We build spraying machines for a large farm-machinery manufacturer, which sells them under its own name and reopens the price every year. Its customers spray rice, orchards and hillsides where tractors sink, slip or crush the crop. They need a folding agricultural spraying drone that one operator can bring in a van, unfold by hand without tools, refill and send out again all day.

The drone flies planned rows by itself, holds its height over uneven crops, sees obstacles ahead and behind, and sends pictures to the operator. It also works at dusk. The operator must know how much liquid is left. The tank comes out for cleaning without tools, and an empty battery is exchanged in one quick movement. Customers keep 52 V chargers in their vans, so the pack must suit them.

Pesticide and fertiliser drift over everything, and the machine is hosed down daily. An arm that has not locked must never leave the ground.

| Need | Target or limit |
|---|---|
| Volume | 20,000 a year |
| Works cost with one battery | at most 6,000 euros |
| Spray load | 40 L, 40 kg |
| Mass with battery, tank empty | at most 60 kg |
| Lift | 1.5 times full weight |
| Hover with a full tank | at least 5 min |
| Spray flow | at least 10 L/min |
| Ready to fly, propellers turning | within 3.5 x 3.5 m |
| Folded, floor area | within 1.6 x 1.6 m |
| Battery | 52 V, at most 15 kg |
| Hard landing | 3 times full weight |
| Arm not locked | take-off blocked |

**Design reasoning**

**What 100 kg asks for**

At the limits the drone takes off at 60 + 40 = 100 kg. It must lift 1.5 times that, 1,470 N, and land with 2,940 N on its feet. Those two cases size the arms and the legs.

**Eight rotors on four arms**

Four single rotors would need nearly twice the torque from each motor, and one stopped motor would bring the machine down. Eight rotors on eight arms could each be 1.02 m across within 3.5 m. Together they would sweep 6.5 m2 without blowing into each other, but they need eight tubes, hinges and latches. The price rules that out.

I put two counter-rotating rotors on each of four arms, 236 mm apart. Propellers of 1,372 mm sweep 5.9 m2 in plan. The front and rear axes are about 1,420 mm apart, so neighbouring tips just pass. The lower rotors work in disturbed air, and I accept that loss.

**Motors, propellers and current**

Ideal hover power at 100 kg is 981^1.5 / sqrt(2 x 1.2 x 5.9), or 8.2 kW. At 60 % overall efficiency that is 13.6 kW, about 260 A. I estimate 7.8 N m per motor in hover and 11.7 N m at 1.5 times the weight. The bought 100 x 33 mm outrunner is rated at 12 N m and drives the propeller directly. At 48 rpm/V it gives 0.2 N m per ampere, so eight motors at rated torque draw at most 480 A.

Each bell runs on two 6805 bearings on a hollow standing spindle. The spindle leaves a way through the lower motor for spray and antenna leads.

Moulded PA6-GF30 blades suit the price better than laid-up carbon. A blade weighs about 0.19 kg with its centre 0.33 m out, so at 2,500 rpm it pulls 4.3 kN. That is about 28 MPa on average across the 156 mm2 beside its pivot, and about 2.6 times as much at the hole's edge. Each blade folds on a 12 mm steel sleeve, and a disc spring sets the friction independently of the bolt's torque.

**Arms that fold and stay locked**

A pod lifts 368 N at 764 mm from the hinge, which gives 281 N m. The 50 x 2 mm carbon tube sees 243 N m where it leaves its root. With a section modulus of 3,480 mm3 that is 70 MPa.

The hinge jaws are 70 mm apart between their middles, so they carry the moment as a pair of 4.0 kN forces. On a 10 mm pin in an 8 mm jaw that is at most 50 MPa.

A threaded collar would lock the arm, but it is slow and its grip depends on the operator. I use a knee lever that shuts 4 degrees past centre, with a sprung catch. Two set screws in the root take up the play. They are set for about 3 kN in the links, acting 54 mm from the pin, which presses each stop with 2.4 kN. Flight load takes about 1.6 kN off one stop, so the joint stays closed. The force that shuts the lever shows only what both stops carry together. The fitter therefore turns both screws in until they just touch the bracket, then by equal steps until the lever shuts at the set force, read on a gauge, and secures them with threadlocker. Every service checks that force. A proximity sensor sees the knee pin only when the lever is past centre, and the flight controller must refuse to start without that signal.

The rails climb 11 degrees toward the tail. The rear hinge pins therefore lie 116 mm above the front ones, and the folded arms pass each other.

**A tank that is weighed**

A float in a sloping tank reads badly in flight. The blow-moulded HDPE tank rests on four 50 kg load cells instead. Tank, pumps and liquid come to about 44 kg, so a hard landing puts about 38 kg on each front cell, which lies nearer the liquid's centre. One plug, two hose couplings and two strap buckles release the tank.

Its weight alone would not hold the tank down in a sharp drop. A single strap would have to cross it over the liquid's centre, where the filler neck stands, so one runs ahead of the neck and one behind. They are coated polyester, 25 mm wide and screwed to the rails. Their sewn length lets the tank rise about 10 mm, which leaves the weighing free. Three times the 44 kg pulls with 1.3 kN, under 400 N in each leg, and I ask for straps rated at 2 kN.

**From pump to disc**

A nozzle boom would be another thing to fold, and its nozzles clog. Two pumps feed two spinning-disc atomizers under the rear rotors, where the wash carries the drops down. Disc speed sets the drop size.

At 5 L/min and 14,000 rpm, flinging liquid off a 38 mm radius takes 0.083 x 1,466 x 0.038^2 = 0.18 N m. The motor gives 0.22 N m, and the passing liquid cools it. The hose, 9 mm, and the lead, 4.5 mm, go side by side through the 14 mm bore of the stem that carries the lance.

**One movement for the battery**

Fourteen cells in series give 52 V, and 30 Ah gives 1.57 kWh. A plug on a cable would be a second movement and could be forgotten. The pack slides down between guides, and its overhanging head lands on a blade connector in the tail. That connector is rated at 500 A, and at 650 A for 10 s. The distribution board floats on rubber grommets so that guide pins can centre the plug. A sprung rocker at the rear of the head hooks a staple on the tail.

**Dry boards, clear view**

The nose carries the main radar, two stereo cameras, a tilting pilot's camera and the lamps. The tail has the second radar and two positioning antennas. The nose vents are open, so the boards lie in a walled box with a foam-sealed lid, and drains lie outside the wall.

**Making 20,000 a year**

The frame is sawn extrusion, which needs little tooling. Roots, sockets, motor bases and bell plates are die-cast in A380 and machined only where they fit. Draft and even walls follow from that. One root serves all four arms, because it also works upside down, and one moulding makes both halves of the battery case. Nose and tail shells are ASA for sunlight, the pumps' casings PP, and cradles and pod covers PA6-GF30.

**Leads, assembly and service**

Each speed controller has two power leads and a signal pair, which run through the hinge and arm tube. Loops in the nose and tail give the slack for folding. The front arms' looms run inside the rails.

The frame comes first, then tail, landing gear and nose. Arms arrive complete with motors and controllers and are bolted on. Tank and straps, propellers, lances and battery follow. A controller changes as one potted unit with two plugs.

**Check against the brief**

The model that follows does not yet have proven blade eyes, and that need is missed until they pass the test I ask for at the end. That test holds up its release, and so do the closing force still to be found for the latch, the missing buckle switches, the battery connector's overload and the priced parts list.

- Volume: the processes suit 20,000 a year.
- Works cost: not costed; a priced parts list must come before release. The four arms, shared root, moulded blades and extruded frame serve it.
- Spray load: 40 L tank and 40 kg payload; the fill is to be tested.
- Mass: not shown yet. The budget is 50 kg, and my tally is nearer 54 kg of the 60 kg allowed, without larger blade eyes. The first machine must be weighed.
- Lift: 11.7 of 12 N m at 100 kg by estimate, averaged over the motors; to be tested on the most loaded one.
- Hover: 85 % of 1.57 kWh at 13.6 kW gives 5.9 min; to be tested.
- Flow: the pumps are meant for 12 L/min; to be tested.
- Ready to fly: met, about 3.18 x 2.80 m of 3.5 x 3.5 m.
- Folded: met, about 1.15 m long and under 1.5 m wide, even with the rear lower blades turned out; 1.6 m is allowed each way.
- Battery: met, 52 V and about 12 kg of 15 kg. Its fit to the customers' chargers is open: they must end at 58.8 V and have a plug for its socket, which the buyer has yet to confirm.
- Hard landing: 736 N on a foot, at worst about 120 mm from the knee of its leg, bends the 28 x 2 mm tube to some 90 MPa. Landing on two feet doubles that, still under the 276 MPa at which 6061-T6 yields. The whole machine is to be tested.
- Lock: a sensor on every arm reports it; blocking the take-off is the flight controller's software, to be tested.
- Unfolding, tank removal and battery exchange without tools: met.
- Washing, chemicals, weighing in flight, work at dusk, row flying, height over the crop, pictures and obstacle sensing: to be tested.

The weak spots come from my own choices, and they stay open. The straps add two movements to each tank change, and they hold the tank only if the operator shuts them. An open strap is a danger too: each loose half is about 350 mm long, and the front propellers pass within 250 mm of the front strap's screws. The operator must see both buckles shut before every start. That is not enough: each buckle needs a switch that blocks take-off, which the model lacks. The latch is only as good as the setting of its stop screws. The closing force that gives 3 kN in the links depends on friction and on the joint's stiffness, so it is still to be found on a joint with strain gauges on its links. The nylon blade eyes need a fatigue test. A thrown blade can kill, so they must pass it, moist and at 2,820 rpm, the most that 48 rpm/V gives on a full pack's 58.8 V, before the machine flies near people. At that speed the hole's edge sees about 90 MPa, close to the strength of moist PA6-GF30, so they need a larger section before the test, which adds weight. The battery connector has only 4 % in hand at rated torque, and the pumps and atomizers use that up with their 20 A. The 12 V supply takes it past 500 A, so it needs a higher rating, or the flight controller must limit the rotors' current within 10 s.

design.py (build123d, millimetres) builds the pieces and their assembly, and ends with product, the parts list, where each made piece names the folder of its shop programs. Its other words: bodies: what moves as one, the first standing still; joins: how the copies of a body hold; joints: a tree, each at 0 in the pose drawn; stops: copies that meet at the end of a range; loops: pins that close a linkage; springs: their two ends; cables: drawn only; order: each copy with the way it comes from, and how far; show: about six seconds of the product at work; set: formed after fitting; bends: pressed aside as the other moves; carries: the load of its use; yearly: how many are made in a year; spec: the ratings, loads, sizes and flows of such a product; drives: what moves each axis; tools: tool points with their payload; balances: it walks, flies, swims or balances. Part 1 of 5:

FILE: design.py
"""Folding coaxial crop-spraying drone: eight 54 inch rotors, 40 L tank. The nose points to -y, the left side to +x."""
import math
from collections import defaultdict, namedtuple
from contextlib import contextmanager
from functools import cache

from build123d import *


Bore = namedtuple("Bore", "at along d depth tap", defaults=[False])
Arm = namedtuple("Arm", "y z rake heading folded roll hand cradle_y")
X, Y, Z = Vector(1, 0, 0), Vector(0, 1, 0), Vector(0, 0, 1)
SIDES = (1, -1)
PITCH = {3: 0.5, 4: 0.7, 5: 0.8, 6: 1, 8: 1.25, 10: 1.5, 28: 1.5}
CLEAR = {2.9: 3.3, 3: 3.4, 3.5: 4, 4: 4.5, 5: 5.5, 6: 6.6, 8: 8.4}
PILOT, INSERT = {2.9: 2.3, 3.5: 2.7}, {3: 4, 4: 5}
WASHERS = {3: (3.2, 7, 0.5), 5: (5.3, 10, 1), 6: (6.4, 12, 1.6), 8: (8.4, 16, 1.6), 10: (10.5, 20, 2)}  # ISO 7089
DRAFT, CAST_DRAFT, WALL, STOCK = 1, 2, 2.5, 0.4

# Centre frame
DECK_Z, DECK_SLOPE = 555, 11  # the rails' centre line at y = 0; it climbs toward the tail
RAIL_X, RAIL_W, RAIL_H, RAIL_WALL = 195, 25, 60, 4
RAIL_ENDS, RAIL_SPACER_D = (-381, 230), 8
MEMBER_Y = {"front": -345, "rear": 197}
MEMBER_W, MEMBER_TOP, MEMBER_FOOT, MEMBER_ROOF, MEMBER_FLOOR = 50, 24, -38, 3, 5
MEMBER_HALF = RAIL_X - RAIL_W
PORTS = [(y, z) for y in (-19.5, 19.5) for z in (-18.5, 15)]

# Landing gear
LEG_D, LEG_WALL, LEG_BEND, LEG_SPLAY, FOOT_X = 28, 2, 62, 7, 225
HOOP = [(-356, 438), (-423, 119), (-404, 14), (-276, 14), (-175, 120), (118, 120), (228, 14), (368, 14), (376, 126), (230, 542)]  # y, z of its corners
HOOP_DRAINS, HOOP_DRAIN_D = (-330, 280), 4  # y of a hole under each foot
SOCKET_D, SOCKET_LENGTH, SOCKET_FLANGE, SOCKET_BOLT = 36, 46, 5, 30
SOCKET_BORE = 71 / 64 * 25.4
SOCKET_SCREWS = [(x, y) for x in (111, 127) for y in (-6.5, 6.5)]  # x, and y from the cross member's middle
BAR_D, BAR_WALL, BAR_Z, BAR_HALF = 18, 1.5, 211, 182
TEE_SCREWS = [(22.5, 18), (18.5, -19), (-19.5, 2.5), (44, 0)]  # along the crossbar, and up
TEE_ANGLE, SLIT = 6.7, 0.7

# Arm hinges. X runs along the arm and Y toward the latch, from the pin.
PIN_X, PIN_LEAN, PIN_D = 225, 3, 10
ARMS = {"front": Arm(y=-353, z=481, rake=6, heading=-28, folded=86, roll=-11, hand=-1, cradle_y=-194),
        "rear": Arm(y=197, z=597, rake=8.5, heading=41, folded=-86, roll=-1, hand=1, cradle_y=45)}
ARM_LENGTH, TUBE_Y, TUBE_D, TUBE_WALL = 764, 13, 50, 2
TUBE_START, TUBE_SHORT = 40, 80  # the tube's ends, from the pin and from the rotor axis
ROOT_HALF, ROOT_FLANGE, ROOT_END, KNUCKLE_R, ROOT_HEEL = 30, 62, 104, 16, -13.5
FORK_GAP, FORK_PLATE, FORK_BACK = 31.1, 8, {"front": 9, "rear": 7}
JAW_STOCK, JAW_MILLED, JAW_RECESS = 0.5, -15, 1.5  # the jaws' inner faces are milled as far as this x
BUSH_D, BUSH_LENGTH, BUSH_FLANGE, BOLT_SHOULDER = 12, 17, (18, 1), 80
LEVER_PIN, LINK_PIN, KNEE_PIN, CATCH_PIN = (44, 52), (58, 53), (123, 52), (138, 58)
LATCH_PIN_D, CATCH_PIN_D, TIGHT = 6, 5, 0.1  # TIGHT: how much smaller the hole of a knurled pin is
LINK_T, LINK_Z, LINK_PIN_LENGTH = 4.76, 8.6, 50
FLANGE_T, STOP_SCREWS = 6, [(33, level * (FORK_GAP + FORK_PLATE / 2)) for level in SIDES]  # y, z of the screws that take up the latch's play
STOP_D, STOP_LENGTH, STOP_LUG = 8, 16, (20, 43)  # their size, and the z between which their lugs stand
LUG_POCKET, LUG_PIN = [(15.5, 30, 2), (26, 27.5, 2), (26, 39.5, 2), (15.5, 39.5, 2)], (33, 26)  # y, z of the pocket and the hole that core a lug
LEVER_TIP, CHEEK, CATCH_HALF, WEB_END = 18, 4, 13.4, (131.3, 62)
COIL_WIRE, COIL_R, COIL_TURNS, COIL_PITCH, COIL_Z = 1.2, 3.8, 5, 1.3, 6  # the catch's torsion spring
COLLAR_X, CATCH_OPEN, SENSOR_SEAT = (120, 150), 30, 30.3
CRADLE_SEAT, CRADLE_W, CRADLE_SCREWS = (54, 54), 26, (-18, -4)
BUMPER_AT = (68, 54 + 26.8)

# Motor base and speed controllers. X runs outward along the tube, from the rotor axis.
POD_LEAN, MOTOR_FACE = 5, 46
BASE_END, BASE_HALF_W, BASE_TOP, BASE_PLATE, BASE_GAP = -176, 46, 30, 3, 0.3
BASE_RIBS, SPAR_Y, SPAR_KNEE = (-174, -152, -130, -108, -86), 27, -46
CLAMP_SCREWS = [(x, y) for x in (-163, -119) for y in (-31, 31)]
PEG_X, PEG_D = -141, 6
BASE_VENTS = [(x, y) for x in (-77, -68, -59) for y in (-15, 15)]
COVER_SCREW_Z, COVER_PAD = 34, 54
POD_R, POD_BULGE, POD_HALF = 66, 22, 62
ESC_X, ESC_Y, ESC_HALF, ESC_FLOOR, ESC_FINS = (-160, -57), 38, 27, 54, 64
ESC_SCREW = (-141, 42)
ESC_BOARD, ESC_BOARD_T, ESC_BOARD_X, ESC_BOARD_HOLES = (92, 44), 2, -108.5, [(-40, 15), (-40, -15)]
ESC_PAD, ESC_PAD_X, ESC_LAND_D = (36, 43, 0.5), -95, 7  # the insulating pad under the transistors, and the lands that keep the board off the floor
ESC_LEADS, ESC_LEAD_Y = (-18, -11, -4, 4, 11, 18), 47  # minus, plus, signal and three phases
ESC_PLUG = (7, 20, 8)  # pitch, length and height of a controller's two plugs
ESC_LEAD_D, LEAD_SEAL_T = (5, 5, 3, 4, 4, 4), 3

# Rotor motor, heights from its foot
STATOR_D, STATOR_H, STATOR_Z, STATOR_BORE, SLOTS, MAGNETS = 100, 33, 14, 63, 36, 42
MOTOR_SCREW_R, MOTOR_SCREWS, PHASE_ANGLES, FOOT_SPIGOT = 38.5, (28, 152, 208, 332), (108, 90, 72), 62
SPINDLE_D, SPINDLE_THREAD, SPINDLE_PITCH = 25, 20, 1.5
BEARING_D, BEARING_W, BEARING_Z, BEARING_LIP = 37, 7, (38, 70.5), 33
BEARING_TOP, INNER_SPACER = BEARING_Z[1] + BEARING_W, (28.58, 1.65)  # tube 1 1/8 x 0.065 inch
BELL_D, BELL_SEAT, BELL_Z, PLATE_D = 110, 105, 56, 132
BELL_DRAINS, BELL_DRAIN_W = range(45, 360, 90), 10  # angles and width of the notches that drain a bell
BLADE_R, BLADE_Z, BLADE_EYE, BLADE_T, WASHER_T, BLADE_BOLT = 43, 72, 30, 12, 1, 8
PIVOT_D, BLADE_SPRING_H, BLADE_CONE = 12, 1, 1.5  # a blade rises by this angle, which is more than it sags
HUB_D, HUB_TOP, CLAMP_T, CLAMP_BORE, CLAMP_BOSS = 50, 79, 6, 34, 2
CLAMP_HOLES, CLAMP_HOLE = [(0, side * 22) for side in SIDES], 3
PROPELLER_D, BLADE_FOLD = 1372, 120
STOW_SPLAY, REAR_ASIDE = {"front": (8, 12), "rear": (8, 35)}, 68  # how far rotors are turned aside while the arms fold
BLADE_SLOTS, BLADE_SLOT_W, BLADE_SLOT_Z = [(9.5, 66, 0), (9, 54, 7.4), (9, 54, -7.4)], 2, 2  # start, end and y of the slots that core a blade's neck from below
EYE_GROOVE_END = 60  # the angle from the blade's line at which the eye's coring stops
BLADE_ROWS = [(4, 14, -14, 11, 0), (22, 14.5, -14.5, 9.6, 2), (45, 15, -17, 7.6, 9), (75, 19, -26, 6.4, 16), (115, 24, -43, 6, 19), (165, 26, -53, 5.8, 18), (240, 25, -49, 5.4, 15),
              (330, 23, -42, 5, 12), (430, 20, -35, 4.5, 10), (535, 18, -29, 4, 8.5), (PROPELLER_D / 2 - BLADE_R, 16, -24, 3, 7.5)]  # station, leading edge, trailing edge, thickness, pitch
BLADE_ANGLES = {"front left": ((-111, 68), (-112, 69)), "front right": ((107, 274), (118, 273)),
                "rear left": ((-92, 85), (-10, 195)), "rear right": ((55, 228), (46, 195))}  # upper and lower pair, from the arm's line

# Lance and atomizer, from the pod's centre
LANCE_TOP, LANCE_KNEE, ATOMIZER_X, ATOMIZER_TOP, ATOMIZER_FOOT = -139, -228, -84, -298, -370
STEM_D, STEM_BORE, STEM_LENGTH, STEM_GROOVE, STEM_KNURL = 20, 14, 62, 52, (28, 45)
LANCE_SCREWS = [(-14.3, -160), (14.3, -160), (ATOMIZER_X - 13, -320), (ATOMIZER_X - 20.6, -341.8), (ATOMIZER_X + 29.4, -341.8)]
SPRAY_MOTOR_D, SPRAY_MOTOR_H, SPRAY_MOTOR_Z, DISC_D, DISC_STEP, FEED_R = 32, 40, ATOMIZER_FOOT + 2.9, 78, 6, 20.6
FEED_PIPE_D, FEED_SPOUT, FEED_BEND = 6, 3, 10  # the pipe that cools the motor
SPRAY_SHAFT = 2 * DISC_STEP + 3.5  # ends inside the lower disc, so that the screw clamps both
SPRAY_COLLAR_D = 8  # the shoulder that they are clamped against

# Tank. A facet is a point on it, and the heading and rise of its normal.
TANK_WALL, TANK_R, TANK_BLEND, TANK_BACK, SHOULDER_SLOPE = 3, 14, 5, 16, {"front": 10, "rear": 12}
TANK_HEAD = [(200, -91, 620, -1.5, -0.3), (200, -91, 620, 1, 0.2), (0, -111, 722, -90, 72.5), (0, -111, 722, 90, 88), (200, -106, 694, -13, 44), (200, -106, 694, 0, 46),
             (0, -330, 620, -90, -3), (0, -300, 660, -90, 33), (200, -256, 620, -48, 2), (0, 62, 660, 90, 0), (200, 20, 660, 45, 0), (0, 62, 694, 90, 45),
             (0, -84, 579, 90, -80), (0, -84, 579, 90, -78), (170, -286, 560, -48, -42), (176, 44, 692, 45, 40)]
TANK_BELLY = [(166, -77, 560, -2, -3), (166, -77, 560, 1.5, -2.3), (0, 0, 640, -90, 79), (0, -300, 500, -90, 3), (0, -302, 440, -90, -24), (0, -16, 240, -90, -71),
              (0, -16, 240, 90, -76), (0, TANK_BACK, 400, 90, 0), (150, -30, 310, -8, -33), (150, -30, 310, 10, -30), (160, -262, 450, -48, -14)]
TANK_GROOVES = [[(50, -111, 722, 3, -40), (0, -109, 710, -90, -84), (0, -125, 0, -90, 0), (0, 120, 0, 90, 0), (0, 0, 738, 0, 90)],
                [(51, -111, 722, 12, -40), (0, -109, 709, 90, -78), (0, -260, 0, -90, 0), (0, -60, 0, 90, 0), (0, 0, 738, 0, 90)],
                [(62, 62, 600, -42, 0), (0, 44, 600, -90, 0), (0, 120, 0, 90, 0), (0, 0, 780, 0, 90), (0, 0, 560, 0, -90)]]
TANK_NOTCH, TANK_NOTCH_X = [(60, 0, 0, 0, 0), (0, -28, 602, -90, 14), (0, 0, 620, -90, 78), (0, 120, 0, 90, 0), (0, 0, 540, 0, -90)], 216  # over a rear load cell
TANK_TICKS = [(TANK_HEAD[1], -62, z) for z in range(620, 681, 15)] + [(TANK_BELLY[0], -117 + 0.42 * (z - 370), z) for z in (370, 399, 424, 446, 467, 487)]  # facet, y, z
NECK_AT, NECK_TILT, NECK_D, NECK_H, NECK_PITCH, NECK_THREAD = (126, -111, 722), (5, 6), 124, 36, 3, 12
RING_D, RING_H = 132, 24
CAP_D, CAP_SKIRT, GASKET_T, VENT_STEM = 142, 20, 3, 3
CELLS, CELL_SCREWS = {"front": (-215, 11.98), "rear": (14, 33.83)}, (-22, 22)  # the load cells' stations along the rails, and their heights
TANK_PAD, TANK_PAD_T, BUFFER_X = (-10, 10, -16, 16, 3), 2, 70
STRAPS, STRAP_SCREWS, STRAP_GAP, STRAP_T = [(-157, 545, 17.5), (-18, 564, 0)], (-6, 6), 12, 2  # y and z of each strap's ends on the rails, and its lean toward the nose

# Sump, pumps and their cover
SUMP_AT, SUMP_D, SUMP_SPIGOT, SUMP_TOP, SUMP_END = (0, -16, 203), 40, 22, 32, -19
PUMP_X, PUMP_INLET, PUMP_SPLIT, PUMP_END, PUMP_OUTLET, PUMP_SCREW_R = 48, 28, 24, 94, (42, 10), 31
DRAIN_Y, PORT_X, STUB_D, STUB_LENGTH, STUB_FLANGE, UNION_SEAL, UNION_THREAD = 38, 26, 20, 20, 3, (18, 2), 6
HANGER_X, HANGER_T, KEEL_BOSS_Z, KEEL_BOSS = 90, 9, 269, 13
IMPELLER_D, IMPELLER_Z, THRUST_Z, THRUST_RING, IMPELLER_BUSH, PUMP_SPINDLE = 40, 15, 4, (4.1, 8, 1.5), (4.05, 7, 10), 44
DRAIN_CAP_D, PORT_SEAL, PORT_THREAD, PORT_RELIEF, STRAINER_D = 38, (28, 1.5), 10, 3.8, 25
PUMP_COVER = [(169.3, -77, 560, 1.5, -2.3), (154, -30, 310, 10, -30), (0, 56, 400, 90, 0), (0, 56, 468, 90, 35), (0, 56, 300, 90, -25), (0, 0, 506, 90, 80), (0, -150, 0, -90, 0), (0, 0, 200, 0, -90)]
PUMP_COVER_HEM, COVER_BAND = [(18, 540), (18, 490), (-17, 484), (-44, 470), (-95, 305), (-75, 268), (70, 255)], 364
COVER_BOSSES, COVER_BACK = [(x, z) for x in (-110, 110) for z in (330, 440)], 56
METER_Z, METER_PORT, METER_HALF, METER_SCREW, PANEL_DEPTH = 385, 30, 28, 25, 3
METER_THREAD, VALVE_LENGTH, NIPPLE_D, NIPPLE_BORE, NIPPLE_LENGTH = 10, 30, 7.4, 5, 14
HOSE_D, HOSE_EXIT, LEAD_EXIT = 9, (136, 41, 490), (-112, 41, 490)
COUPLING, TANK_PLUG, TANK_PLUG_AT = (HOSE_D, 16, 30), (3.8, 40, 8), (-182, -10, -34)  # with these three and the straps undone the tank lifts out

# Nose
NOSE_R, NOSE_PULL = 8, 28  # the shell leaves its mould this far forward of upright
NOSE_SIDE, NOSE_FRONT = (184, -503, 480, -5, -1.5), (0, -504, 480, -90, -2)
NOSE_CREST, NOSE_FLANK, NOSE_CHIN = (0, -334, 624, -90, 67), (52, -440, 579, -12, 38), (0, -546, 512, -90, -24)
NOSE_OPEN = [(0, -240, 0, 90, 0), (0, 0, 330, 0, -90)]
NOSE_DECK = [NOSE_SIDE, NOSE_FRONT, (0, -505, 510, -90, 72), (170, -420, 538, -16, 38), *NOSE_OPEN]
NOSE_HUMP = [NOSE_CREST, NOSE_FLANK, (0, -546, 520, -90, 40), NOSE_CHIN, (60, -546, 512, -48, -17), (110, 0, 0, -2, 0), (0, -250, 0, 90, 0), (0, 0, 340, 0, -90)]
NOSE_HEM = [(-600, 430), (-440, 430), (-432, 505), (-405, 529), (-326, 529), (-300, 572), (-300, 700)]  # y, z of the lower edge, over the front hinges
NOSE_BACK = [(120, -335), (220, -245)]  # x, y of the edge that follows the tank
NOSE_SCREWS = [(-484, 442), (-452, 442)]  # y, z on each side
TRAY_FLOOR, TRAY_BACK, BOARD_Y, BOARD_Z = 405, -384, -434, 416
NOSE_BOARDS = {"Avionics board": (27, 110, 76), "Radio board": (113, 56, 76), "Spray board": (-86, 110, 76)}  # x, width, length
DAM, DAM_TOP, BOARD_LID, BOARD_LID_T, BOARD_SEAL_T = (146, 42), 430, (-149, 149, -48.5, 46.4, 2), 2, 3  # half sizes of the wall round the boards
LID_SCREWS, TRAY_DRAINS = [(x, y) for x in (-142, -48, 48, 142) for y in (-42.5, 42)], [(side * 150, y) for side in SIDES for y in (-25, 25)]
BOX_VENT, BOX_VENT_D, BOX_PATCH, COAX_GRIP = (63, 3), 6, (12, 0.3), 1.5  # the barometer's vent and its membrane, and the seal's hole for a coaxial lead
MODULE, MODULE_X, WHIP = (70, 48, 18, 4), {"Link module": -42, "Vision module": 42}, (5, 95)
BOARD_T, BOARD_MARGIN = 1.6, 5
RADAR_Y, RADAR_D, RADAR_FOOT, RADAR_TOP, MAST_SCREW_R = -482, 76, 588, 689, 22
LAMP_X, LAMP_Z, LAMP_STEP, LAMP_SCREW, LAMP_LEAD = 160, 467, 35, 7, 9
STEREO_X, STEREO_Z, STEREO_D = 48, 486, 12
VENT_Y, VENT_Z, VENT_HOLES, VENT_RISE = -452, 551, (-17, 0, 17), 26
CAMERA_AT, GIMBAL_CHEEK, GIMBAL_SCREWS, TILT_SCREW = (0, -514, 379), -30, [(-15, -466), (15, -466)], 8
GIMBAL_LEAD = (-42, -485)
BELLY_SCREWS = [(30, 0), (70, 0)]  # in the cross members

# Tail
TAIL_R, TAIL_SEAM, TAIL_FLOOR = 8, 618, 540
TAIL_LID = [(0, 190, 674, 90, 80), (0, 190, 674, -90, 62), (0, 166, 618, -90, 1.5), (0, 326, 618, 90, 14), (200, 280, 618, 0, 6), (200, 290, 618, 48, 12), (176, 227, 664, 8, 42), (0, 0, 580, 0, -90)]
TAIL_BOWL = [(0, 166, 618, -90, -1.5), (0, 326, 618, 90, -3), (200, 280, 618, 0, -3), (200, 290, 618, 48, -4), (0, 323, 568, 90, -42), (196, 280, 580, 0, -32), (0, 0, TAIL_FLOOR, 0, -90), (0, 0, 660, 0, 90)]
TAIL_RECESS = [(74, 190, 655, 4, -42), (0, 190, 655, -90, -84), (0, 100, 0, -90, 0), (0, 400, 0, 90, 0), (0, 0, 720, 0, 90)]
TAIL_FIELD, TAIL_STUDS = (-56, 56, -52, 40, 8), (-38, 38)  # a shallow field in the recess, and two blanking studs in it
TAIL_SCREWS = [(side * x, y) for side in SIDES for x, y in ((168, 296), (88, 232))]
ANTENNA_AT, ANTENNA_D, ANTENNA_FOOT, ANTENNA_TOP = (156, 227), 42, 676, 704
POWER_BOARD, POWER_BOARD_AT, POWER_BOARD_T = (160, 110), (0, 228, 633), 3.2
GROMMET_NECK, GROMMET_D, GROMMET_LIP = 6, 9, 1.5  # the board floats on four, so that the battery can centre the plug
PLUG_Y, PLUG_TOP, BATTERY_CATCH, STAPLE_HALF = 192, 657, (0, 222, 674), 9
PLUG_BODY, PLUG_SEAL, PLUG_LAND, PLUG_SEAL_T, GUIDE_PIN_X = (-42, 42, -7, 7, 6), (-48, 48, -12.5, 12.5, 11), 655, 3, 38
TAIL_RADAR_Y, TAIL_RADAR_SCREW = 262, 30

# Battery
BATTERY_Y, BATTERY_HALF, BATTERY_T, BATTERY_FOOT, BATTERY_NECK, BATTERY_TOP = 114, 138, 90, 380, 650, 688
GUIDE_SCREWS, GUIDE_FOOT, TONGUE = [(BATTERY_Y, 560), (BATTERY_Y, 595)], 546, 7
HEAD_SCREWS, HANDLE_X, HANDLE_Y = [(x, y) for x in (-124, 124) for y in (-31, 31)], 108, 10
CASE_SCREWS, CASE_SEAT = [(118, 387), (118, 622)], 3  # x, z on each half
CELL_POST, POST_D, CELL_FOOT, CELL_TOP = 70, 16, 397, 614
POST_PLAY = (0.1, 1)  # the deck locates on the plus post, and leaves the minus post room
CELL_T, CELL_PITCH, CELL_PAD = 10.2, 11.6, (250, 190, 3.5)  # foam between and beside the cells lets them swell by a tenth
HEAD_HALF, MANAGER_Z, BUTTON_AT, LIGHTS_X = (150, 47.5), 672, (-24, 45), (-6, 4, 14, 24)
MANAGER_BOARD = [(side * x, y) for side in SIDES for x, y in ((98, -42), (98, 42), (64, 42), (52, 89))[::side]]
MANAGER_HOLES, SOCKET_BODY, BALANCE_LEAD = [(side * x, y) for side in SIDES for x, y in ((92, -36), (92, 36), (48.5, 84))], (-44, 44, -10, 10, 3), (40, 0)
SINK, SINK_WINDOW, SINK_SEAT, SINK_FINS, SINK_FIELD = (-110, 110, -46, -12), (-72, 72, -42, -15), 680.5, range(42, 108, 5), 38
KEY_PANEL, KEY_PANEL_T, KEY_D = (-38, 38, 32, 58, 2), 0.5, 10
ROCKER_OPEN, ROCKER_SPRING, ROCKER_SPRING_AT = 22, (4.8, 6, 11.8), (-10.8, 8)  # the spring's bore, outside and fitted length

# Sockets on the boards
PACK_VOLTS, BLADES_X = 52, range(-33, 34, 6)
BLADE_TAILS, FLAT_TAIL = (-23, 23, -3, 3), (28, 2.6)  # x of the minus, plus and CAN tails; each pole has one flat tail
TAIL_HOLE, LUG_HOLE, TERMINAL_HOLE, BALANCE_SOCKET = 1.5, CLEAR[8], 4.3, (68, 37)
ESC_TERMINAL, ESC_SIGNAL = 37, (37, -4.3)
POWER_OUTLETS, POWER_ROWS = (7, 21, 35, 49), (-37, -23, -48)  # x of the controllers' terminals; y of minus, plus and CAN
SOCKET_SIZES, SEAL_HOLE = {2: (-5.7, 3, -4.8, 2.8), 3: (-5.5, 3.2, -6.7, 2.7), 4: (-5.5, 3.2, -8.7, 2.7), 6: (-5.5, 7.6, -7.1, 3.1), 8: (-5.5, 7.3, -9.1, 3.1)}, 6  # JST JWPF, from pin 1
SOCKETS = {name: (board, *at) for board, sockets in {
    "Distribution": {"avionics feed": (64, -14, 8), "tail radar": (65, -34, 4), "spray feed": (-63, -29, 1)},
    "Avionics": {"spray bus": (-38, 32, 2), "link": (-25, 32, 4), "vision": (-12, 32, 4), "radio feed": (0, 32, 6), "avionics supply": (16, 32, 8), "rear left lock": (36, 32, 3),
                 "right lamp": (-38, -27, 2), "front right lock": (-25, -27, 3), "rear right lock": (-12, -27, 3), "main radar": (1, -27, 4), "left lamp": (23, -27, 2), "front left lock": (36, -27, 3)},
    "Radio": {"radio supply": (-12, -27, 4), "right antenna": (-9, 32, 1), "left antenna": (13, 32, 1)},
    "Spray": {"spray supply": (-50, 14, 1), "right atomizer": (-40, 32, 8), "right pump": (-23, 32, 4), "right valve": (-11, 32, 2), "flow meter": (-1, 32, 6), "left valve": (14, 32, 2), "left pump": (25, 32, 4), "left atomizer": (37, 32, 8),
              "front right load cell": (-38, -27, 4), "rear right load cell": (-25, -27, 4), "rear left load cell": (-12, -27, 4), "front left load cell": (1, -27, 4), "spray control": (38, -27, 2)}}.items() for name, at in sockets.items()}  # x, y, ways


# ---------------------------------------------------------------- sketches and features

def at_x(x):
    """The sketch plane with coordinates y, z."""
    return Plane.YZ.offset(x)


def at_y(y):
    """The sketch plane with coordinates x, z."""
    return Plane.XZ.offset(-y)


def at_z(z):
    return Plane.XY.offset(z)


def polar(r, angle):
    return r * math.cos(math.radians(angle)), r * math.sin(math.radians(angle))


def tan(angle):
    return math.tan(math.radians(angle))


def spot(frame, *point):
    """A point of that frame, in the frame's parent."""
    return (frame * Pos(*point)).position


def way(frame, direction):
    return spot(frame, direction) - frame.position


def facing(point, direction):
    """The place whose z axis leaves the point in that direction."""
    return Plane(Vector(point), z_dir=direction).location


def outline(corners, on=Plane.XY):
    """A sketch through corners (u, v) or (u, v, radius)."""
    points, arcs, ends = [Vector(c[0], c[1]) for c in corners], [], []
    for k, (here, corner) in enumerate(zip(points, corners)):
        r = corner[2] if len(corner) > 2 else 0
        back, ahead = (points[k - 1] - here).normalized(), (points[(k + 1) % len(points)] - here).normalized()
        half = math.radians(back.get_angle(ahead)) / 2
        ends.append((here + back * (r / math.tan(half)), here + ahead * (r / math.tan(half))))
        if r:
            arcs.append(Edge.make_three_point_arc(ends[k][0], here + (back + ahead).normalized() * (r / math.sin(half) - r), ends[k][1]))
    lines = [Edge.make_line(a[1], b[0]) for a, b in zip(ends, ends[1:] + ends[:1])]
    return on * Face(Wire(lines + arcs))


def oblong(u0, u1, v0, v1, r=0, on=Plane.XY):
    return outline([(u0, v0, r), (u1, v0, r), (u1, v1, r), (u0, v1, r)], on)


def disc(d, u=0, v=0, on=Plane.XY):
    return on * (Pos(u, v) * Face(Wire.make_circle(d / 2)))


def hexagon(across, z):
    return outline([polar(across / math.sqrt(3), a) for a in range(0, 360, 60)], at_z(z))


def pad(sketches, reach, draft=0, mode=Mode.ADD):
    """Extrudes sketches along the vector reach, narrowing by the draft."""
    faces = [f if f.normal_at().dot(reach) > 0 else -f for f in (sketches if isinstance(sketches, list) else [sketches])]
    return extrude(faces, reach.length, taper=draft, mode=mode)


def pocket(sketches, reach, draft=0):
    pad(sketches, reach, draft, Mode.SUBTRACT)


def prism(sketches, reach, draft=0):
    """An extrusion that is a tool body only."""
    return pad(sketches, reach, draft, Mode.PRIVATE)


def turn(corners, place=Location(), mode=Mode.ADD):
    """Revolves a profile of (radius, height) corners about the z axis of place."""
    return revolve(place * outline(corners, Plane.XZ), Axis(place.position, way(place, Z)), mode=mode)


def ring(inside, outside, z0, z1, place=Location(), mode=Mode.ADD):
    return turn([(inside / 2, z0), (outside / 2, z0), (outside / 2, z1), (inside / 2, z1)], place, mode)


def drill(bores):
    """Through holes; a tapped one stands at its major diameter."""
    add([Solid.make_cylinder(b.d / 2, b.depth, Plane(Vector(b.at), z_dir=b.along)) for b in bores], mode=Mode.SUBTRACT)


def faceted(facets, radius, inset=0):
    """A convex body with rounded edges, symmetric in x. A facet is a point on it, and the heading (from +x toward +y) and rise of its normal."""
    block = Solid.make_box(3000, 3000, 3000, Plane((-1500, -1500, -1500)))
    for x, y, z, heading, rise in facets:
        level, up = polar(1, rise)
        across, along = polar(level, heading)
        for side in SIDES if abs(across) > 1e-6 else (1,):
            normal = Vector(side * across, along, up)
            block = block.split(Plane(Vector(side * x, y, z) - normal * radius, z_dir=normal), Keep.BOTTOM)
    return block.offset_3d([], radius - inset)


def on_facet(facet, x=None, y=None, z=None, side=1):
    """The place on a facet that has two given coordinates: z is its normal, and x lies level."""
    level, up = polar(1, facet[4])
    normal, given = (*polar(level, facet[3]), up), (x, y, z)
    off = sum(n * (g - f) for n, g, f in zip(normal, given, facet) if g is not None)
    x, y, z = (f - off / n if g is None else g for n, g, f in zip(normal, given, facet))
    normal = Vector(side * normal[0], *normal[1:])
    return Plane((side * x, y, z), x_dir=Z.cross(normal), z_dir=normal).location


def normal_bore(place, d):
    return Bore(place.position, way(place, -Z), d, WALL + 0.1)


# ---------------------------------------------------------------- frames of reference

DECK = Pos(0, 0, DECK_Z) * Rot(DECK_SLOPE, 0, 0)
HOOP_PLANE = Pos(FOOT_X, 0, LEG_D / 2) * Rot(0, -LEG_SPLAY, 0)
HOOP_PATH = [Vector(0, y, (z - LEG_D / 2) / math.cos(math.radians(LEG_SPLAY))) for y, z in HOOP]
POD = Rot(0, -POD_LEAN, 0)


def member_frame(end):
    return Pos(0, MEMBER_Y[end], DECK_Z + MEMBER_Y[end] * tan(DECK_SLOPE))


def leg_line(end):
    """The top of a leg and the way down it, in the hoop's plane."""
    top, knee = HOOP_PATH[:2] if end == "front" else HOOP_PATH[:-3:-1]
    return top, (knee - top).normalized()


def socket_frame(end):
    """On the left leg's top, with z down the leg."""
    top, down = leg_line(end)
    return HOOP_PLANE * Plane(top, x_dir=X, z_dir=down).location


def bracket_frame(end, side=1):
    arm = ARMS[end]
    return Pos(side * PIN_X, arm.y, arm.z) * Rot(-arm.rake, 0, 0) * Rot(0, -side * PIN_LEAN, 0)


def hinge_frame(end, side=1, folded=False):
    """A root is the same piece on all arms; two of them lie on their backs."""
    arm = ARMS[end]
    heading = arm.folded if folded else arm.heading
    return bracket_frame(end, side) * Rot(0, 0, 90 - side * (90 - heading)) * Rot(90 - 90 * side * arm.hand, 0, 0)


def base_frame(end, side):
    arm = ARMS[end]
    return hinge_frame(end, side) * Pos(ARM_LENGTH, TUBE_Y, 0) * Rot(90 - 90 * side * arm.hand - side * arm.roll, 0, 0)


def motor_frame(level):
    """The foot of the upper (1) or lower (-1) motor, on its base."""
    return POD * Rot(90 - 90 * level, 0, 0) * Pos(0, 0, MOTOR_FACE)


def cradle_frame(end, side):
    """On the rail's face, square to the folded tube, with y toward the tube."""
    folded = hinge_frame(end, side, folded=True)
    start, along = spot(folded, 0, TUBE_Y, 0), way(folded, X)
    seat = start + along * ((ARMS[end].cradle_y - start.Y) / along.Y)
    toward = Vector(0, along.Z, -along.Y).normalized()
    return Plane(Vector(side * RAIL_X, seat.Y, seat.Z) - toward * CRADLE_SEAT[1], x_dir=X * side, z_dir=(X * side).cross(toward)).location


STRAP_FRAMES = [Pos(0, y, z) * Rot(lean, 0, 0) for y, z, lean in STRAPS]


def strap_ends(side):
    """On a rail's outer face, where the tank straps are screwed to it."""
    return [frame * facing((side * RAIL_X, v, 0), X * side) for frame in STRAP_FRAMES for v in STRAP_SCREWS]


def other_side(frame):
    """Where the mirrored piece goes."""
    origin, x, z = frame.position, way(frame, X), way(frame, Z)
    return Plane((-origin.X, origin.Y, origin.Z), x_dir=(x.X, -x.Y, -x.Z), z_dir=(-z.X, z.Y, z.Z)).location


def mirrored(piece, plane=Plane.YZ):
    with BuildPart() as other:
        mirror(piece, plane)
    return other.part


# ---------------------------------------------------------------- centre frame and landing gear

def rail_bores():
    corners = [spot(DECK.inverse() * member_frame(end), RAIL_W / 2, y, z) for end in ARMS for y, z in PORTS]
    cradles = [spot(DECK.inverse() * cradle_frame(end, 1), 0, y, 0) for end in ARMS for y in CRADLE_SCREWS]
    straps = [spot(DECK.inverse() * place, 0, 0, 0) for place in strap_ends(1)]
    return ([Bore(p, -X, RAIL_SPACER_D + 0.1, RAIL_W) for p in corners] + [Bore((RAIL_W / 2, p.Y, p.Z), -X, 4, RAIL_W, True) for p in cradles + straps]
            + [Bore(spot(DECK.inverse(), RAIL_W / 2, y, z), -X, 4, RAIL_W, True) for y, z in GUIDE_SCREWS]
            + [Bore((0, station + y, RAIL_H / 2), -Z, 4, RAIL_WALL, True) for station, _ in CELLS.values() for y in CELL_SCREWS])


@cache
def make_rail():
    with BuildPart() as rail:
        with BuildSketch(at_y(RAIL_ENDS[1])):
            RectangleRounded(RAIL_W, RAIL_H, 3)
            Rectangle(RAIL_W - 2 * RAIL_WALL, RAIL_H - 2 * RAIL_WALL, mode=Mode.SUBTRACT)
        extrude(amount=RAIL_ENDS[1] - RAIL_ENDS[0])
        drill(rail_bores())
    return rail.part


def member_section():
    """Outline and void of the extrusion, with a land for each screw port"""
    half, inner, land = MEMBER_W / 2, MEMBER_W / 2 - 2, PORTS[-1][0] - 4.5
    low, high = PORTS[0][1], PORTS[1][1]
    void = [(inner, MEMBER_FOOT + MEMBER_FLOOR), (inner, low - 4.5), (land, low - 4.5), (land, low + 4.5), (inner, low + 4.5), (inner, high - 4.5), (land, high - 4.5), (land, MEMBER_TOP - MEMBER_ROOF)]
    return [(half, MEMBER_FOOT), (half, MEMBER_TOP), (-half, MEMBER_TOP), (-half, MEMBER_FOOT)], void + [(-y, z) for y, z in reversed(void)]


def member_bores():
    ports = [Bore((side * MEMBER_HALF, y, z), X * -side, 5, 20, True) for side in SIDES for y, z in PORTS]
    below = [Bore((side * x, y, MEMBER_FOOT), Z, d, MEMBER_FLOOR, True) for side in SIDES for d, spots in ((5, SOCKET_SCREWS), (4, BELLY_SCREWS)) for x, y in spots]
    return ports + below


@cache
def make_cross_member():
    outside, void = member_section()
    with BuildPart() as member:
        pad(outline(outside, at_x(-MEMBER_HALF)), X * 2 * MEMBER_HALF)
        pocket([outline(void, at_x(-MEMBER_HALF)), *(disc(5 - PITCH[5], y, z, at_x(-MEMBER_HALF)) for y, z in PORTS)], X * 2 * MEMBER_HALF)
        drill(member_bores())
    return member.part


def bracket_section(end):
    """The extruded channel (x, z): its back lies on the rail, its jaws are square to the pin."""
    back = lambda z, off=0: (RAIL_X - PIN_X + off) / math.cos(math.radians(PIN_LEAN)) + z * tan(PIN_LEAN)
    gap, top, reach, thick = FORK_GAP - JAW_STOCK, FORK_GAP + FORK_PLATE, 64, FORK_BACK[end]
    jaw = lambda s: [(back(s * top), s * top), (reach, s * top), (reach, s * gap)]
    return jaw(1) + [(back(gap, thick), gap), (back(2 - gap, thick), 2 - gap), (back(-gap, thick) + 2, -gap)] + jaw(-1)[::-1]


def on_bracket(end, point):
    """A point of the hinge's plan, on the left bracket."""
    return tuple(spot(bracket_frame(end).inverse() * hinge_frame(end), *point))[:2]


def bracket_plan(end):
    """The jaws' outline: past the pin, along the arm's stop face and round the latch ear."""
    hand = ARMS[end].hand
    return [(-36, -42 * hand, 0), (-14, -42 * hand, 3), (*on_bracket(end, (14, -18)), 12), (*on_bracket(end, (ROOT_FLANGE, -18)), 18),
            (*on_bracket(end, (ROOT_FLANGE, 42)), 4), (*on_bracket(end, (44, 66)), 9), (-14, 32 * hand, 12), (-36, 32 * hand, 0)]


def jaw_recess(end):
    """Fields in the upper jaw, which leave a rim, a boss round the pin and three ribs."""
    plan = lambda corners: outline([(*on_bracket(end, c[:2]), *c[2:]) for c in corners][::ARMS[end].hand])
    with BuildSketch(mode=Mode.PRIVATE) as fields:
        add(plan([(-60, -15), (ROOT_FLANGE - 3, -15, 15), (ROOT_FLANGE - 3, 30), (-60, 30)]))
        add(oblong(-90, -20, -90, 90), mode=Mode.SUBTRACT)
        Circle(12, mode=Mode.SUBTRACT)
        for angle, half in ((45, 1.5), (90, 1.5), (270, 10)):
            add(plan([tuple(spot(Rot(0, 0, angle), u, v))[:2] for u, v in ((0, -half), (60, -half), (60, half), (0, half))]), mode=Mode.SUBTRACT)
        rounded = [v.center() for e in fields.edges().filter_by(GeomType.CIRCLE) if e.radius > 14 for v in e.vertices()]
        fillet([v for v in fields.vertices() if v.center() not in rounded], 2.5)
    return fields.faces()


def bracket_bores(end):
    back = bracket_frame(end).inverse() * member_frame(end)
    return [Bore(spot(back, RAIL_X, y, z), way(back, X), CLEAR[5], FORK_BACK[end]) for y, z in PORTS]


@cache
def hinge_bracket(end):
    with BuildPart() as bracket:
        pad(outline(bracket_section(end), at_y(-100)), Y * 200)
        pad(outline(bracket_plan(end), at_z(-50)), Z * 100, mode=Mode.INTERSECT)
        pocket([disc(PIN_D, on=at_z(-50)), disc(LATCH_PIN_D + 0.1, *on_bracket(end, LEVER_PIN), at_z(-50))], Z * 100)
        pocket(oblong(JAW_MILLED, 100, -100, 100, on=at_z(-FORK_GAP)), Z * 2 * FORK_GAP)
        pocket([at_z(FORK_GAP + FORK_PLATE) * field for field in jaw_recess(end)], Z * -JAW_RECESS)
        drill(bracket_bores(end))
    return bracket.part


def make_front_left_bracket():
    return hinge_bracket("front")


def make_front_right_bracket():
    return mirrored(hinge_bracket("front"))


def make_rear_left_bracket():
    return hinge_bracket("rear")


def make_rear_right_bracket():
    return mirrored(hinge_bracket("rear"))


def socket_seat(end):
    """The underside of the cross member, as the left socket sees it."""
    return socket_frame(end).inverse() * member_frame(end) * Pos(0, 0, MEMBER_FOOT)


def socket_bores(end):
    seat = socket_seat(end)
    return ([Bore((0, 0, SOCKET_LENGTH), -Z, SOCKET_BORE, SOCKET_LENGTH + 22), Bore((0, SOCKET_D / 2 + 2, SOCKET_BOLT), -Y, CLEAR[5], SOCKET_D + 4)]
            + [Bore(spot(seat, x, y, 0), way(seat, -Z), CLEAR[5], SOCKET_FLANGE) for x, y in SOCKET_SCREWS])


@cache
def leg_socket(end, machined=True):
    """A sleeve on a slanting flange, with two ribs."""
    seat, top = socket_seat(end), -45
    flat = lambda x, y, r: (*tuple(spot(seat, x, y, 0))[:2], r)
    middle = spot(seat.inverse(), 0, 0, -13).Y
    out = math.copysign(1, middle)
    plan = [flat(102, -25 * out, 5), flat(168, -25 * out, 12), flat(193.5, middle - 14 * out, 12), flat(193.5, middle + 25 * out, 16), flat(152, middle + 25 * out, 16), flat(102, 25 * out, 5)]
    with BuildPart() as socket:
        pad(outline(plan if out < 0 else plan[::-1], at_z(top - 2)), Z * 65, DRAFT)
        split(bisect_by=Plane(seat).offset(-SOCKET_FLANGE))
        turn([(0, top), (SOCKET_D / 2 + (SOCKET_LENGTH - top) * tan(DRAFT), top), (SOCKET_D / 2, SOCKET_LENGTH), (0, SOCKET_LENGTH)])
        for side in SIDES:
            tip = spot(seat, 136, 20 * side, -3)
            reach = math.hypot(tip.X, tip.Y)
            rib = prism(oblong(0, 80, -2.6, 2.6, on=at_z(top + 2)), Z * 70, DRAFT) & prism(outline([(2, top), (reach, top), (reach, tip.Z), (2, 24)], at_y(-5)), Y * 10)
            add(Plane((0, 0, 0), x_dir=(tip.X, tip.Y, 0), z_dir=Z).location * rib)
        split(bisect_by=Plane(seat), keep=Keep.BOTTOM)
        turn([(0, top), (11.8, top), (13.8, SOCKET_LENGTH), (0, SOCKET_LENGTH)], mode=Mode.SUBTRACT)
        if machined:
            drill(socket_bores(end))
    return socket.part


def make_front_left_socket(machined=True):
    return leg_socket("front", machined)


def make_front_right_socket(machined=True):
    return mirrored(leg_socket("front", machined))


def make_rear_left_socket(machined=True):
    return leg_socket("rear", machined)


def make_rear_right_socket(machined=True):
    return mirrored(leg_socket("rear", machined))


def hoop_bores():
    frames = [HOOP_PLANE.inverse() * socket_frame(end) for end in ARMS]
    return ([Bore(spot(f, 0, LEG_D / 2 + 0.2, SOCKET_BOLT), way(f, -Y), 5.2, LEG_D + 0.4) for f in frames]
            + [Bore((0, y, -LEG_D / 2 - 0.2), Z, HOOP_DRAIN_D, LEG_WALL + 0.6) for y in HOOP_DRAINS])


@cache
def make_landing_hoop():
    top, down = leg_line("front")
    with BuildPart() as hoop:
        with BuildLine():
            FilletPolyline(*HOOP_PATH, radius=LEG_BEND)
        with BuildSketch(Plane(top, z_dir=down)):
            Circle(LEG_D / 2)
            Circle(LEG_D / 2 - LEG_WALL, mode=Mode.SUBTRACT)
        sweep()
        drill(hoop_bores())
    return hoop.part


TEE_X = FOOT_X - (BAR_Z - LEG_D / 2) * tan(LEG_SPLAY)
BAR_BORES = [Bore((side * (TEE_X - TEE_SCREWS[-1][0]), 0, BAR_D / 2), -Z, CLEAR[3], BAR_D) for side in SIDES]


@cache
def make_crossbar():
    with BuildPart() as bar:
        ring(BAR_D - 2 * BAR_WALL, BAR_D, -BAR_HALF, BAR_HALF, Rot(0, 90, 0) * Rot(0, 0, 90))
        drill(BAR_BORES)
    return bar.part


@cache
def make_tee_cap():
    """x runs along the crossbar, y up the leg's side, z out of the split."""
    leg, bar = Rot(0, 0, -TEE_ANGLE) * Rot(-90, 0, 0) * Rot(0, 0, 90), Rot(0, 90, 0)
    with BuildPart() as tee:
        turn([(0, -31), (LEG_D / 2 + 3, -30), (LEG_D / 2 + 3, 30), (0, 31)], leg)
        turn([(0, 0), (BAR_D / 2 + 3, 0), (BAR_D / 2 + 3, 52), (0, 53)], bar)
        pad(outline([(8, -29), (21, -27, 5), (38, -9), (38, 9), (25, 26, 5), (12, 27)]), Z * 4, DRAFT)
        pad([disc(8, *at) for at in TEE_SCREWS[:-1]], Z * 7, DRAFT)
        pad(disc(9, *TEE_SCREWS[-1]), Z * 12.5, DRAFT)
        split(bisect_by=at_z(SLIT / 2))
        ring(0, LEG_D + 0.1, -40, 40, leg, Mode.SUBTRACT)
        ring(0, BAR_D, 0, 60, bar, Mode.SUBTRACT)
        pocket([disc(CLEAR[3], *at) for at in TEE_SCREWS], Z * 20)
        pocket([disc(7.2, *at, at_z(7)) for at in TEE_SCREWS[:-1]], Z * 20, -DRAFT)
    return tee.part


@cache
def make_tee_base():
    return mirrored(make_tee_cap(), Plane.XY)


CRADLE_BORES = [Bore((4.2, y, 0), -X, CLEAR[4], 4.4) for y in CRADLE_SCREWS]


@cache
def make_cradle(machined=True):
    """A jaw for the folded arm on a webbed foot; x leaves the rail."""
    (x, y), r = CRADLE_SEAT, TUBE_D / 2 + 1.8
    with BuildPart() as cradle:
        pad(outline([(0, -26), (4, -26), (4, 3, 3), (x - 8, y - r - 4, 20), (x + 16, y - r - 4, 10), (x + 27, y - r - 7, 1.5), (x + 27, y - r - 3, 1.5), (x + 18, y - r, 8), (x - r + 0.9, y - r, r - 0.5),
                     (x - r + 0.9, y + r, r - 0.5), (x + 22, y + r, 8), (x + 29, y + r + 3, 1.5), (x + 28, y + r + 7, 1.5), (x + 20, y + r + 4, 8), (x - 13, y + r + 4, 29), (x - 41, y + 4, 20), (0, 28, 10)]), Z * (CRADLE_W / 2), 0.8)
        web = [(3.5, 7, 1), (x - 8, y - r - 1.2, 0.5), (x - 20, y - 21, 10), (x - r - 1.8, y - 9, 20), (x - r - 1.8, y + 6, 20), (x - 24.8, y + 15.6, 0.6), (x - 38, y + 3, 12), (3.5, 27, 5)]
        pocket(outline(web, at_z(CRADLE_W / 2)), Z * (1.6 - CRADLE_W / 2), DRAFT)
        mirror(about=Plane.XY)
        if machined:
            drill(CRADLE_BORES)
    return cradle.part


# ---------------------------------------------------------------- arm hinge and latch

TUBE_AXIS = Pos(0, TUBE_Y, 0) * Rot(0, 90, 0)
ROOT_WINDOW = (16.5, 35, -13, 13)  # y and z of the cables' way into the tube
ROOT_BORES = [Bore((ROOT_FLANGE + STOP_LENGTH, y, z), -X, STOP_D, STOP_LENGTH, True) for y, z in STOP_SCREWS]


def root_window():
    return prism(oblong(*ROOT_WINDOW, 8, at_x(TUBE_START + 1)), X * -6, CAST_DRAFT)


def knuckle_relief():
    """The hose passes here, round the pin's boss."""
    return prism(oblong(-60, 10, -26.5, 26.5, 2, at_y(42)), Y * -42, CAST_DRAFT)


@cache
def make_arm_root(machined=True):
    """A waffled die casting. Its two faces, the tube's seat and the pin holes are machined."""
    rows, lug_back = [(-26, -11), (-7.5, 7.5), (11, 26)], ROOT_FLANGE + STOP_LENGTH + 0.3
    with BuildPart() as root:
        for depth in (-31, 30):
            pad(oblong(-30, 80, -ROOT_HALF - 1, ROOT_HALF + 1, on=at_y(TUBE_Y)), Y * depth, 1.2)
        pad(outline([(ROOT_HEEL, -KNUCKLE_R, 13), (ROOT_FLANGE + 2, -KNUCKLE_R), (ROOT_FLANGE + 2, 42), (28, 42, 10), (ROOT_HEEL - 0.6, TUBE_Y)], at_z(-40)), Z * 80, mode=Mode.INTERSECT)
        if machined:
            pocket([oblong(-30, ROOT_FLANGE + 2, -30, 50, on=at_z(z)) for z in (ROOT_HALF, -ROOT_HALF - 5)], Z * 5)
        pocket([oblong(x0, x1, z0, z1, 2, at_y(-KNUCKLE_R)) for x0, x1 in ((12.5, 36), (40, 60)) for z0, z1 in rows], Y * 25.5, CAST_DRAFT)
        pocket([oblong(x0, x1, z0, z1, 2, at_y(-KNUCKLE_R)) for x0, x1 in ((-30, -1.5), (1.5, 9)) for z0, z1 in rows], Y * KNUCKLE_R, CAST_DRAFT)
        add(knuckle_relief(), mode=Mode.SUBTRACT)
        pocket(oblong(-30, TUBE_START - 3.5, -26.5, 26.5, 2, at_y(42)), Y * -29, CAST_DRAFT)
        pocket([oblong(40, 60, z0, z1, 2, at_y(42)) for z0, z1 in rows[::2]], Y * -25, CAST_DRAFT)
        ring(0, 21, -27, 27)
        turn([(0, TUBE_START - 2), (28.5, TUBE_START - 2), (28.5, ROOT_FLANGE + 3), (29.5, ROOT_FLANGE + 3), (29, ROOT_END - 0.3), (25, ROOT_END), (0, ROOT_END)], TUBE_AXIS)
        for depth in (-31, 30):
            pad(oblong(ROOT_FLANGE - 0.9, ROOT_FLANGE + FLANGE_T + 0.4, -39.8, 39.8, 1.5, at_y(TUBE_Y)), Y * depth, 1.2)
        pad([oblong(ROOT_FLANGE - 0.9, lug_back, *sorted(level * z for z in STOP_LUG), 1.5, at_y(TUBE_Y)) for level in SIDES], Y * 30, 1.2)
        for level in SIDES:
            pocket([outline([(y, level * z, r) for y, z, r in LUG_POCKET], at_x(lug_back)), disc(6, LUG_PIN[0], level * LUG_PIN[1], at_x(lug_back))], X * (3 - STOP_LENGTH), 3)
        if machined:
            pocket([oblong(40, ROOT_FLANGE, -30, 50, on=at_z(z)) for z in (ROOT_HALF, -ROOT_HALF - 15)], Z * 15)
        ear = prism(outline([(LINK_PIN[0] - 8, 38), (LINK_PIN[0] + 8, 38), (LINK_PIN[0] + 7, LINK_PIN[1] + 7, 6.5), (LINK_PIN[0] - 7, LINK_PIN[1] + 7, 6.5)], at_z(-12)), Z * 24)
        add(ear & prism([oblong(40, 80, z, z + 6.5, on=at_y(38)) for z in (LINK_Z - 6.7, 0.2 - LINK_Z)], Y * 22, 1.5))
        if machined:
            turn([(0, TUBE_START), (TUBE_D / 2 + 0.1, TUBE_START), (TUBE_D / 2 + 0.1, ROOT_END), (0, ROOT_END)], TUBE_AXIS, Mode.SUBTRACT)
            pocket([disc(BUSH_D, on=at_z(-40)), disc(LATCH_PIN_D, *LINK_PIN, at_z(-40))], Z * 80)
            drill(ROOT_BORES)
        else:
            for level in SIDES:
                pocket(disc(11.2, on=at_z(level * 32)), Z * -32 * level, 1.5)
            pocket([disc(6.2, *at, at_x(lug_back)) for at in STOP_SCREWS], X * (2 - STOP_LENGTH), 3)
        turn([(0, TUBE_START + 0.4), (23.4, TUBE_START + 0.4), (24.8, ROOT_END - 1.2), (26, ROOT_END), (0, ROOT_END)], TUBE_AXIS, Mode.SUBTRACT)
        add(root_window(), mode=Mode.SUBTRACT)
    return root.part


LEVER_PROFILE = [(36, 44), (131, 44), (131.4, 51.5), (144, 51.5), (143.4, 65, 6), (122, 66, 20), (76, 72.5, 30), (62, 72.5, 20), (37, 64, 10)]
LEVER_BORES = [Bore((*at, level * top), Z * -level, d, CHEEK + 2) for at, top, d in ((LEVER_PIN, ROOT_HALF + 1, LATCH_PIN_D + 0.2), (KNEE_PIN, LEVER_TIP, LATCH_PIN_D - TIGHT), (CATCH_PIN, LEVER_TIP, CATCH_PIN_D - TIGHT)) for level in SIDES]

def lever_flanks(inset, over):
    half = [(30 - over, ROOT_HALF + 0.9 - inset, 0), (58, ROOT_HALF + 0.9 - inset, 15), (110, LEVER_TIP - inset, 15), (150 + over, LEVER_TIP - inset, 0)]
    return prism(outline(half + [(x, -z, r) for x, z, r in reversed(half)], at_y(43)), Y * 32, 1.2)


def lever_room():
    web = [(25, 40), (155, 40), (155, 80), (WEB_END[0] + 0.4, 80), WEB_END, (66, 69.5, 27), (25, 56.5)]
    return lever_flanks(CHEEK - 0.2, 5) & prism(outline(web, at_z(-40)), Z * 80)


@cache
def make_latch_lever(machined=True):
    """A channel, as tall as the fork at its pivot, that narrows toward the catch."""
    with BuildPart() as lever:
        add(lever_flanks(0, 0))
        pad(outline(LEVER_PROFILE, at_z(-40)), Z * 80, mode=Mode.INTERSECT)
        add(lever_room(), mode=Mode.SUBTRACT)
        if machined:
            drill(LEVER_BORES)
    return lever.part


LINK_LENGTH, LINK_W, LINK_HOLE = math.dist(LINK_PIN, KNEE_PIN), 12, LATCH_PIN_D + 0.1
PAST_CENTRE = (Vector(LINK_PIN) - Vector(LEVER_PIN)).get_angle(Vector(KNEE_PIN) - Vector(LEVER_PIN))


@cache
def make_latch_link():
    with BuildPart() as link:
        with BuildSketch():
            SlotCenterToCenter(LINK_LENGTH, LINK_W)
            with GridLocations(LINK_LENGTH, 0, 2, 1):
                Circle(LINK_HOLE / 2, mode=Mode.SUBTRACT)
        extrude(amount=LINK_T)
    return link.part


@cache
def make_latch_catch():
    """A thumb tab on the lever's tip. Its toe rides over the collar's lip and snaps under it, where a pull draws it further in; tail and horn stop on the lever's web."""
    web = Vector(WEB_END) - Vector(CATCH_PIN)
    horn = [tuple(spot(Rot(0, 0, -CATCH_OPEN), web.X + 0.05, y))[:2] for y in (5.6, 0.8)]
    with BuildPart() as catch:
        pad(outline([(-6, -6, 5.5), (4.5, -6, 1), (4.5, -12, 0.6), (-2.2, -12, 0.4), (3.6, -16.4, 1), (8.3, -16.4, 3), (7.6, -1, 0.6), (24, -2, 20), (39, 3, 1.5), (38, 6.5, 1.5), (24, 2, 16), (6, 2.2, 0.6), (3.5, 6.5, 4),
                     horn[0], (horn[1][0], web.Y), (-9.3, web.Y, 0.6), (-9.3, 1.2, 0.6), (-6, 0.4, 0.6)]), Z * CATCH_HALF, 0.8)
        pocket(disc(CATCH_PIN_D + 0.45, on=at_z(CATCH_HALF)), Z * -CATCH_HALF, 0.55)
        mirror(about=Plane.XY)
        pocket(oblong(-12, 5, -7, 10, on=at_z(COIL_Z - COIL_WIRE)), Z * CATCH_HALF, -0.8)
        pocket(oblong(0, 9.5, -COIL_R - COIL_WIRE / 2, 10, on=at_z(COIL_Z + COIL_TURNS * COIL_PITCH - COIL_WIRE)), Z * 3)
    return catch.part


KNEE_SEEN = Vector(KNEE_PIN) - Vector(CATCH_PIN)
COIL_LEAN = math.degrees(math.asin((COIL_R + (COIL_WIRE + LATCH_PIN_D) / 2) / KNEE_SEEN.length) - math.atan(KNEE_SEEN.Y / KNEE_SEEN.X))
COIL_LEGS, COIL_SWEEP = (17, 8.5), 360 * COIL_TURNS + COIL_LEAN
COIL_TIPS = spot(Rot(0, 0, -COIL_LEAN), -COIL_LEGS[0], -COIL_R, COIL_Z), Vector(COIL_LEGS[1], -COIL_R, COIL_Z + COIL_PITCH * COIL_SWEEP / 360)


@cache
def make_catch_spring():
    """One leg lies on the knee pin, the other on a ledge of the catch."""
    r = COIL_WIRE / 2
    with BuildPart() as spring:
        turn([(COIL_R + u, z, 0.4) for u, z in ((-r - 0.02, COIL_Z - r - 0.02), (r + 0.02, COIL_Z - r - 0.02), (r + 0.02, COIL_TIPS[1].Z + r + 0.02), (-r - 0.02, COIL_TIPS[1].Z + r + 0.02))])
        for tip, run in zip(COIL_TIPS, (Vector(polar(COIL_LEGS[0], -COIL_LEAN)), X * -COIL_LEGS[1])):
            pad(disc(COIL_WIRE, on=Plane(tip, z_dir=run)), run)
    return spring.part


@cache
def make_catch_collar():
    """z runs along the tube. It has the catch's lip, a rib under each cheek of the shut lever, and a seat for the lock sensor."""
    length, post = COLLAR_X[1] - COLLAR_X[0], CATCH_PIN[0] - COLLAR_X[0] - 7
    with BuildPart() as collar:
        turn([(25.05, 0), (27.8, 0), (28, post), (27.6, length), (25.35, length)])
        pad(oblong(-10, 10, 26, 37, 1, at_z(post)), Z * 3.5, DRAFT)
        pad(oblong(-9.9, 9.9, 33.4, 36.9, 1, at_z(post + 3.5)), Z * 6.5, DRAFT)
        ribs = [oblong(side * 16 - 1.4, side * 16 + 1.4, 21.2, LEVER_PROFILE[0][1] - TUBE_Y, 0.5, at_z(post)) for side in SIDES]
        pad([*ribs, oblong(-7, 7, 26, SENSOR_SEAT + 0.05, 0.5, at_z(post))], Z * (0.5 - post), 0.55)
    return collar.part


# ---------------------------------------------------------------- motor base, pod covers and speed controllers

def base_bores(level):
    motor = motor_frame(level)
    clamps = [Bore((x, y, BASE_TOP), -Z, CLEAR[5], BASE_TOP) if level > 0 else Bore((x, y, -BASE_GAP), -Z, 5, BASE_TOP, True) for x, y in CLAMP_SCREWS]
    return (clamps + [Bore(spot(motor, *polar(MOTOR_SCREW_R, a), 0), way(motor, -Z), CLEAR[5], 4) for a in (*MOTOR_SCREWS, *PHASE_ANGLES)]
            + [Bore((ESC_SCREW[0], side * ESC_SCREW[1], level * BASE_TOP), Z * -level, CLEAR[3], BASE_PLATE) for side in SIDES]
            + [Bore(spot(POD, 0, side * (COVER_PAD + 0.2), level * COVER_SCREW_Z), Y * -side, 4, 10, True) for side in SIDES])


def base_spars(level):
    floor = lambda x: (x, level * (MOTOR_FACE - 3) + x * tan(POD_LEAN))
    side_view = [(BASE_END + 2, level * BASE_GAP), (SPAR_KNEE, level * BASE_GAP, 30), floor(-10), floor(-60), (BASE_END + 2, level * MOTOR_FACE)]
    spars = prism([oblong(BASE_END, 40, side * SPAR_Y - 2.5, side * SPAR_Y + 2.5, on=at_z(level * MOTOR_FACE)) for side in SIDES], Z * -level * MOTOR_FACE, 1.3)
    spigot = turn([(0, 1), (FOOT_SPIGOT / 2 + 0.1, 1), (FOOT_SPIGOT / 2 + 0.8, -4), (FOOT_SPIGOT / 2 + 5, -50), (0, -50)], motor_frame(level), Mode.PRIVATE)
    tub = turn([(0, 1), (46, 1), (46 + 31 * tan(8), -30), (0, -30)], motor_frame(level), Mode.PRIVATE)
    outside = prism(oblong(BASE_END, 40, -60, 60, on=at_z(level * (BASE_TOP - 1))), Z * level * 30) - tub
    return (spars & prism(outline(side_view, at_y(-40)), Y * 80)) - spigot - outside
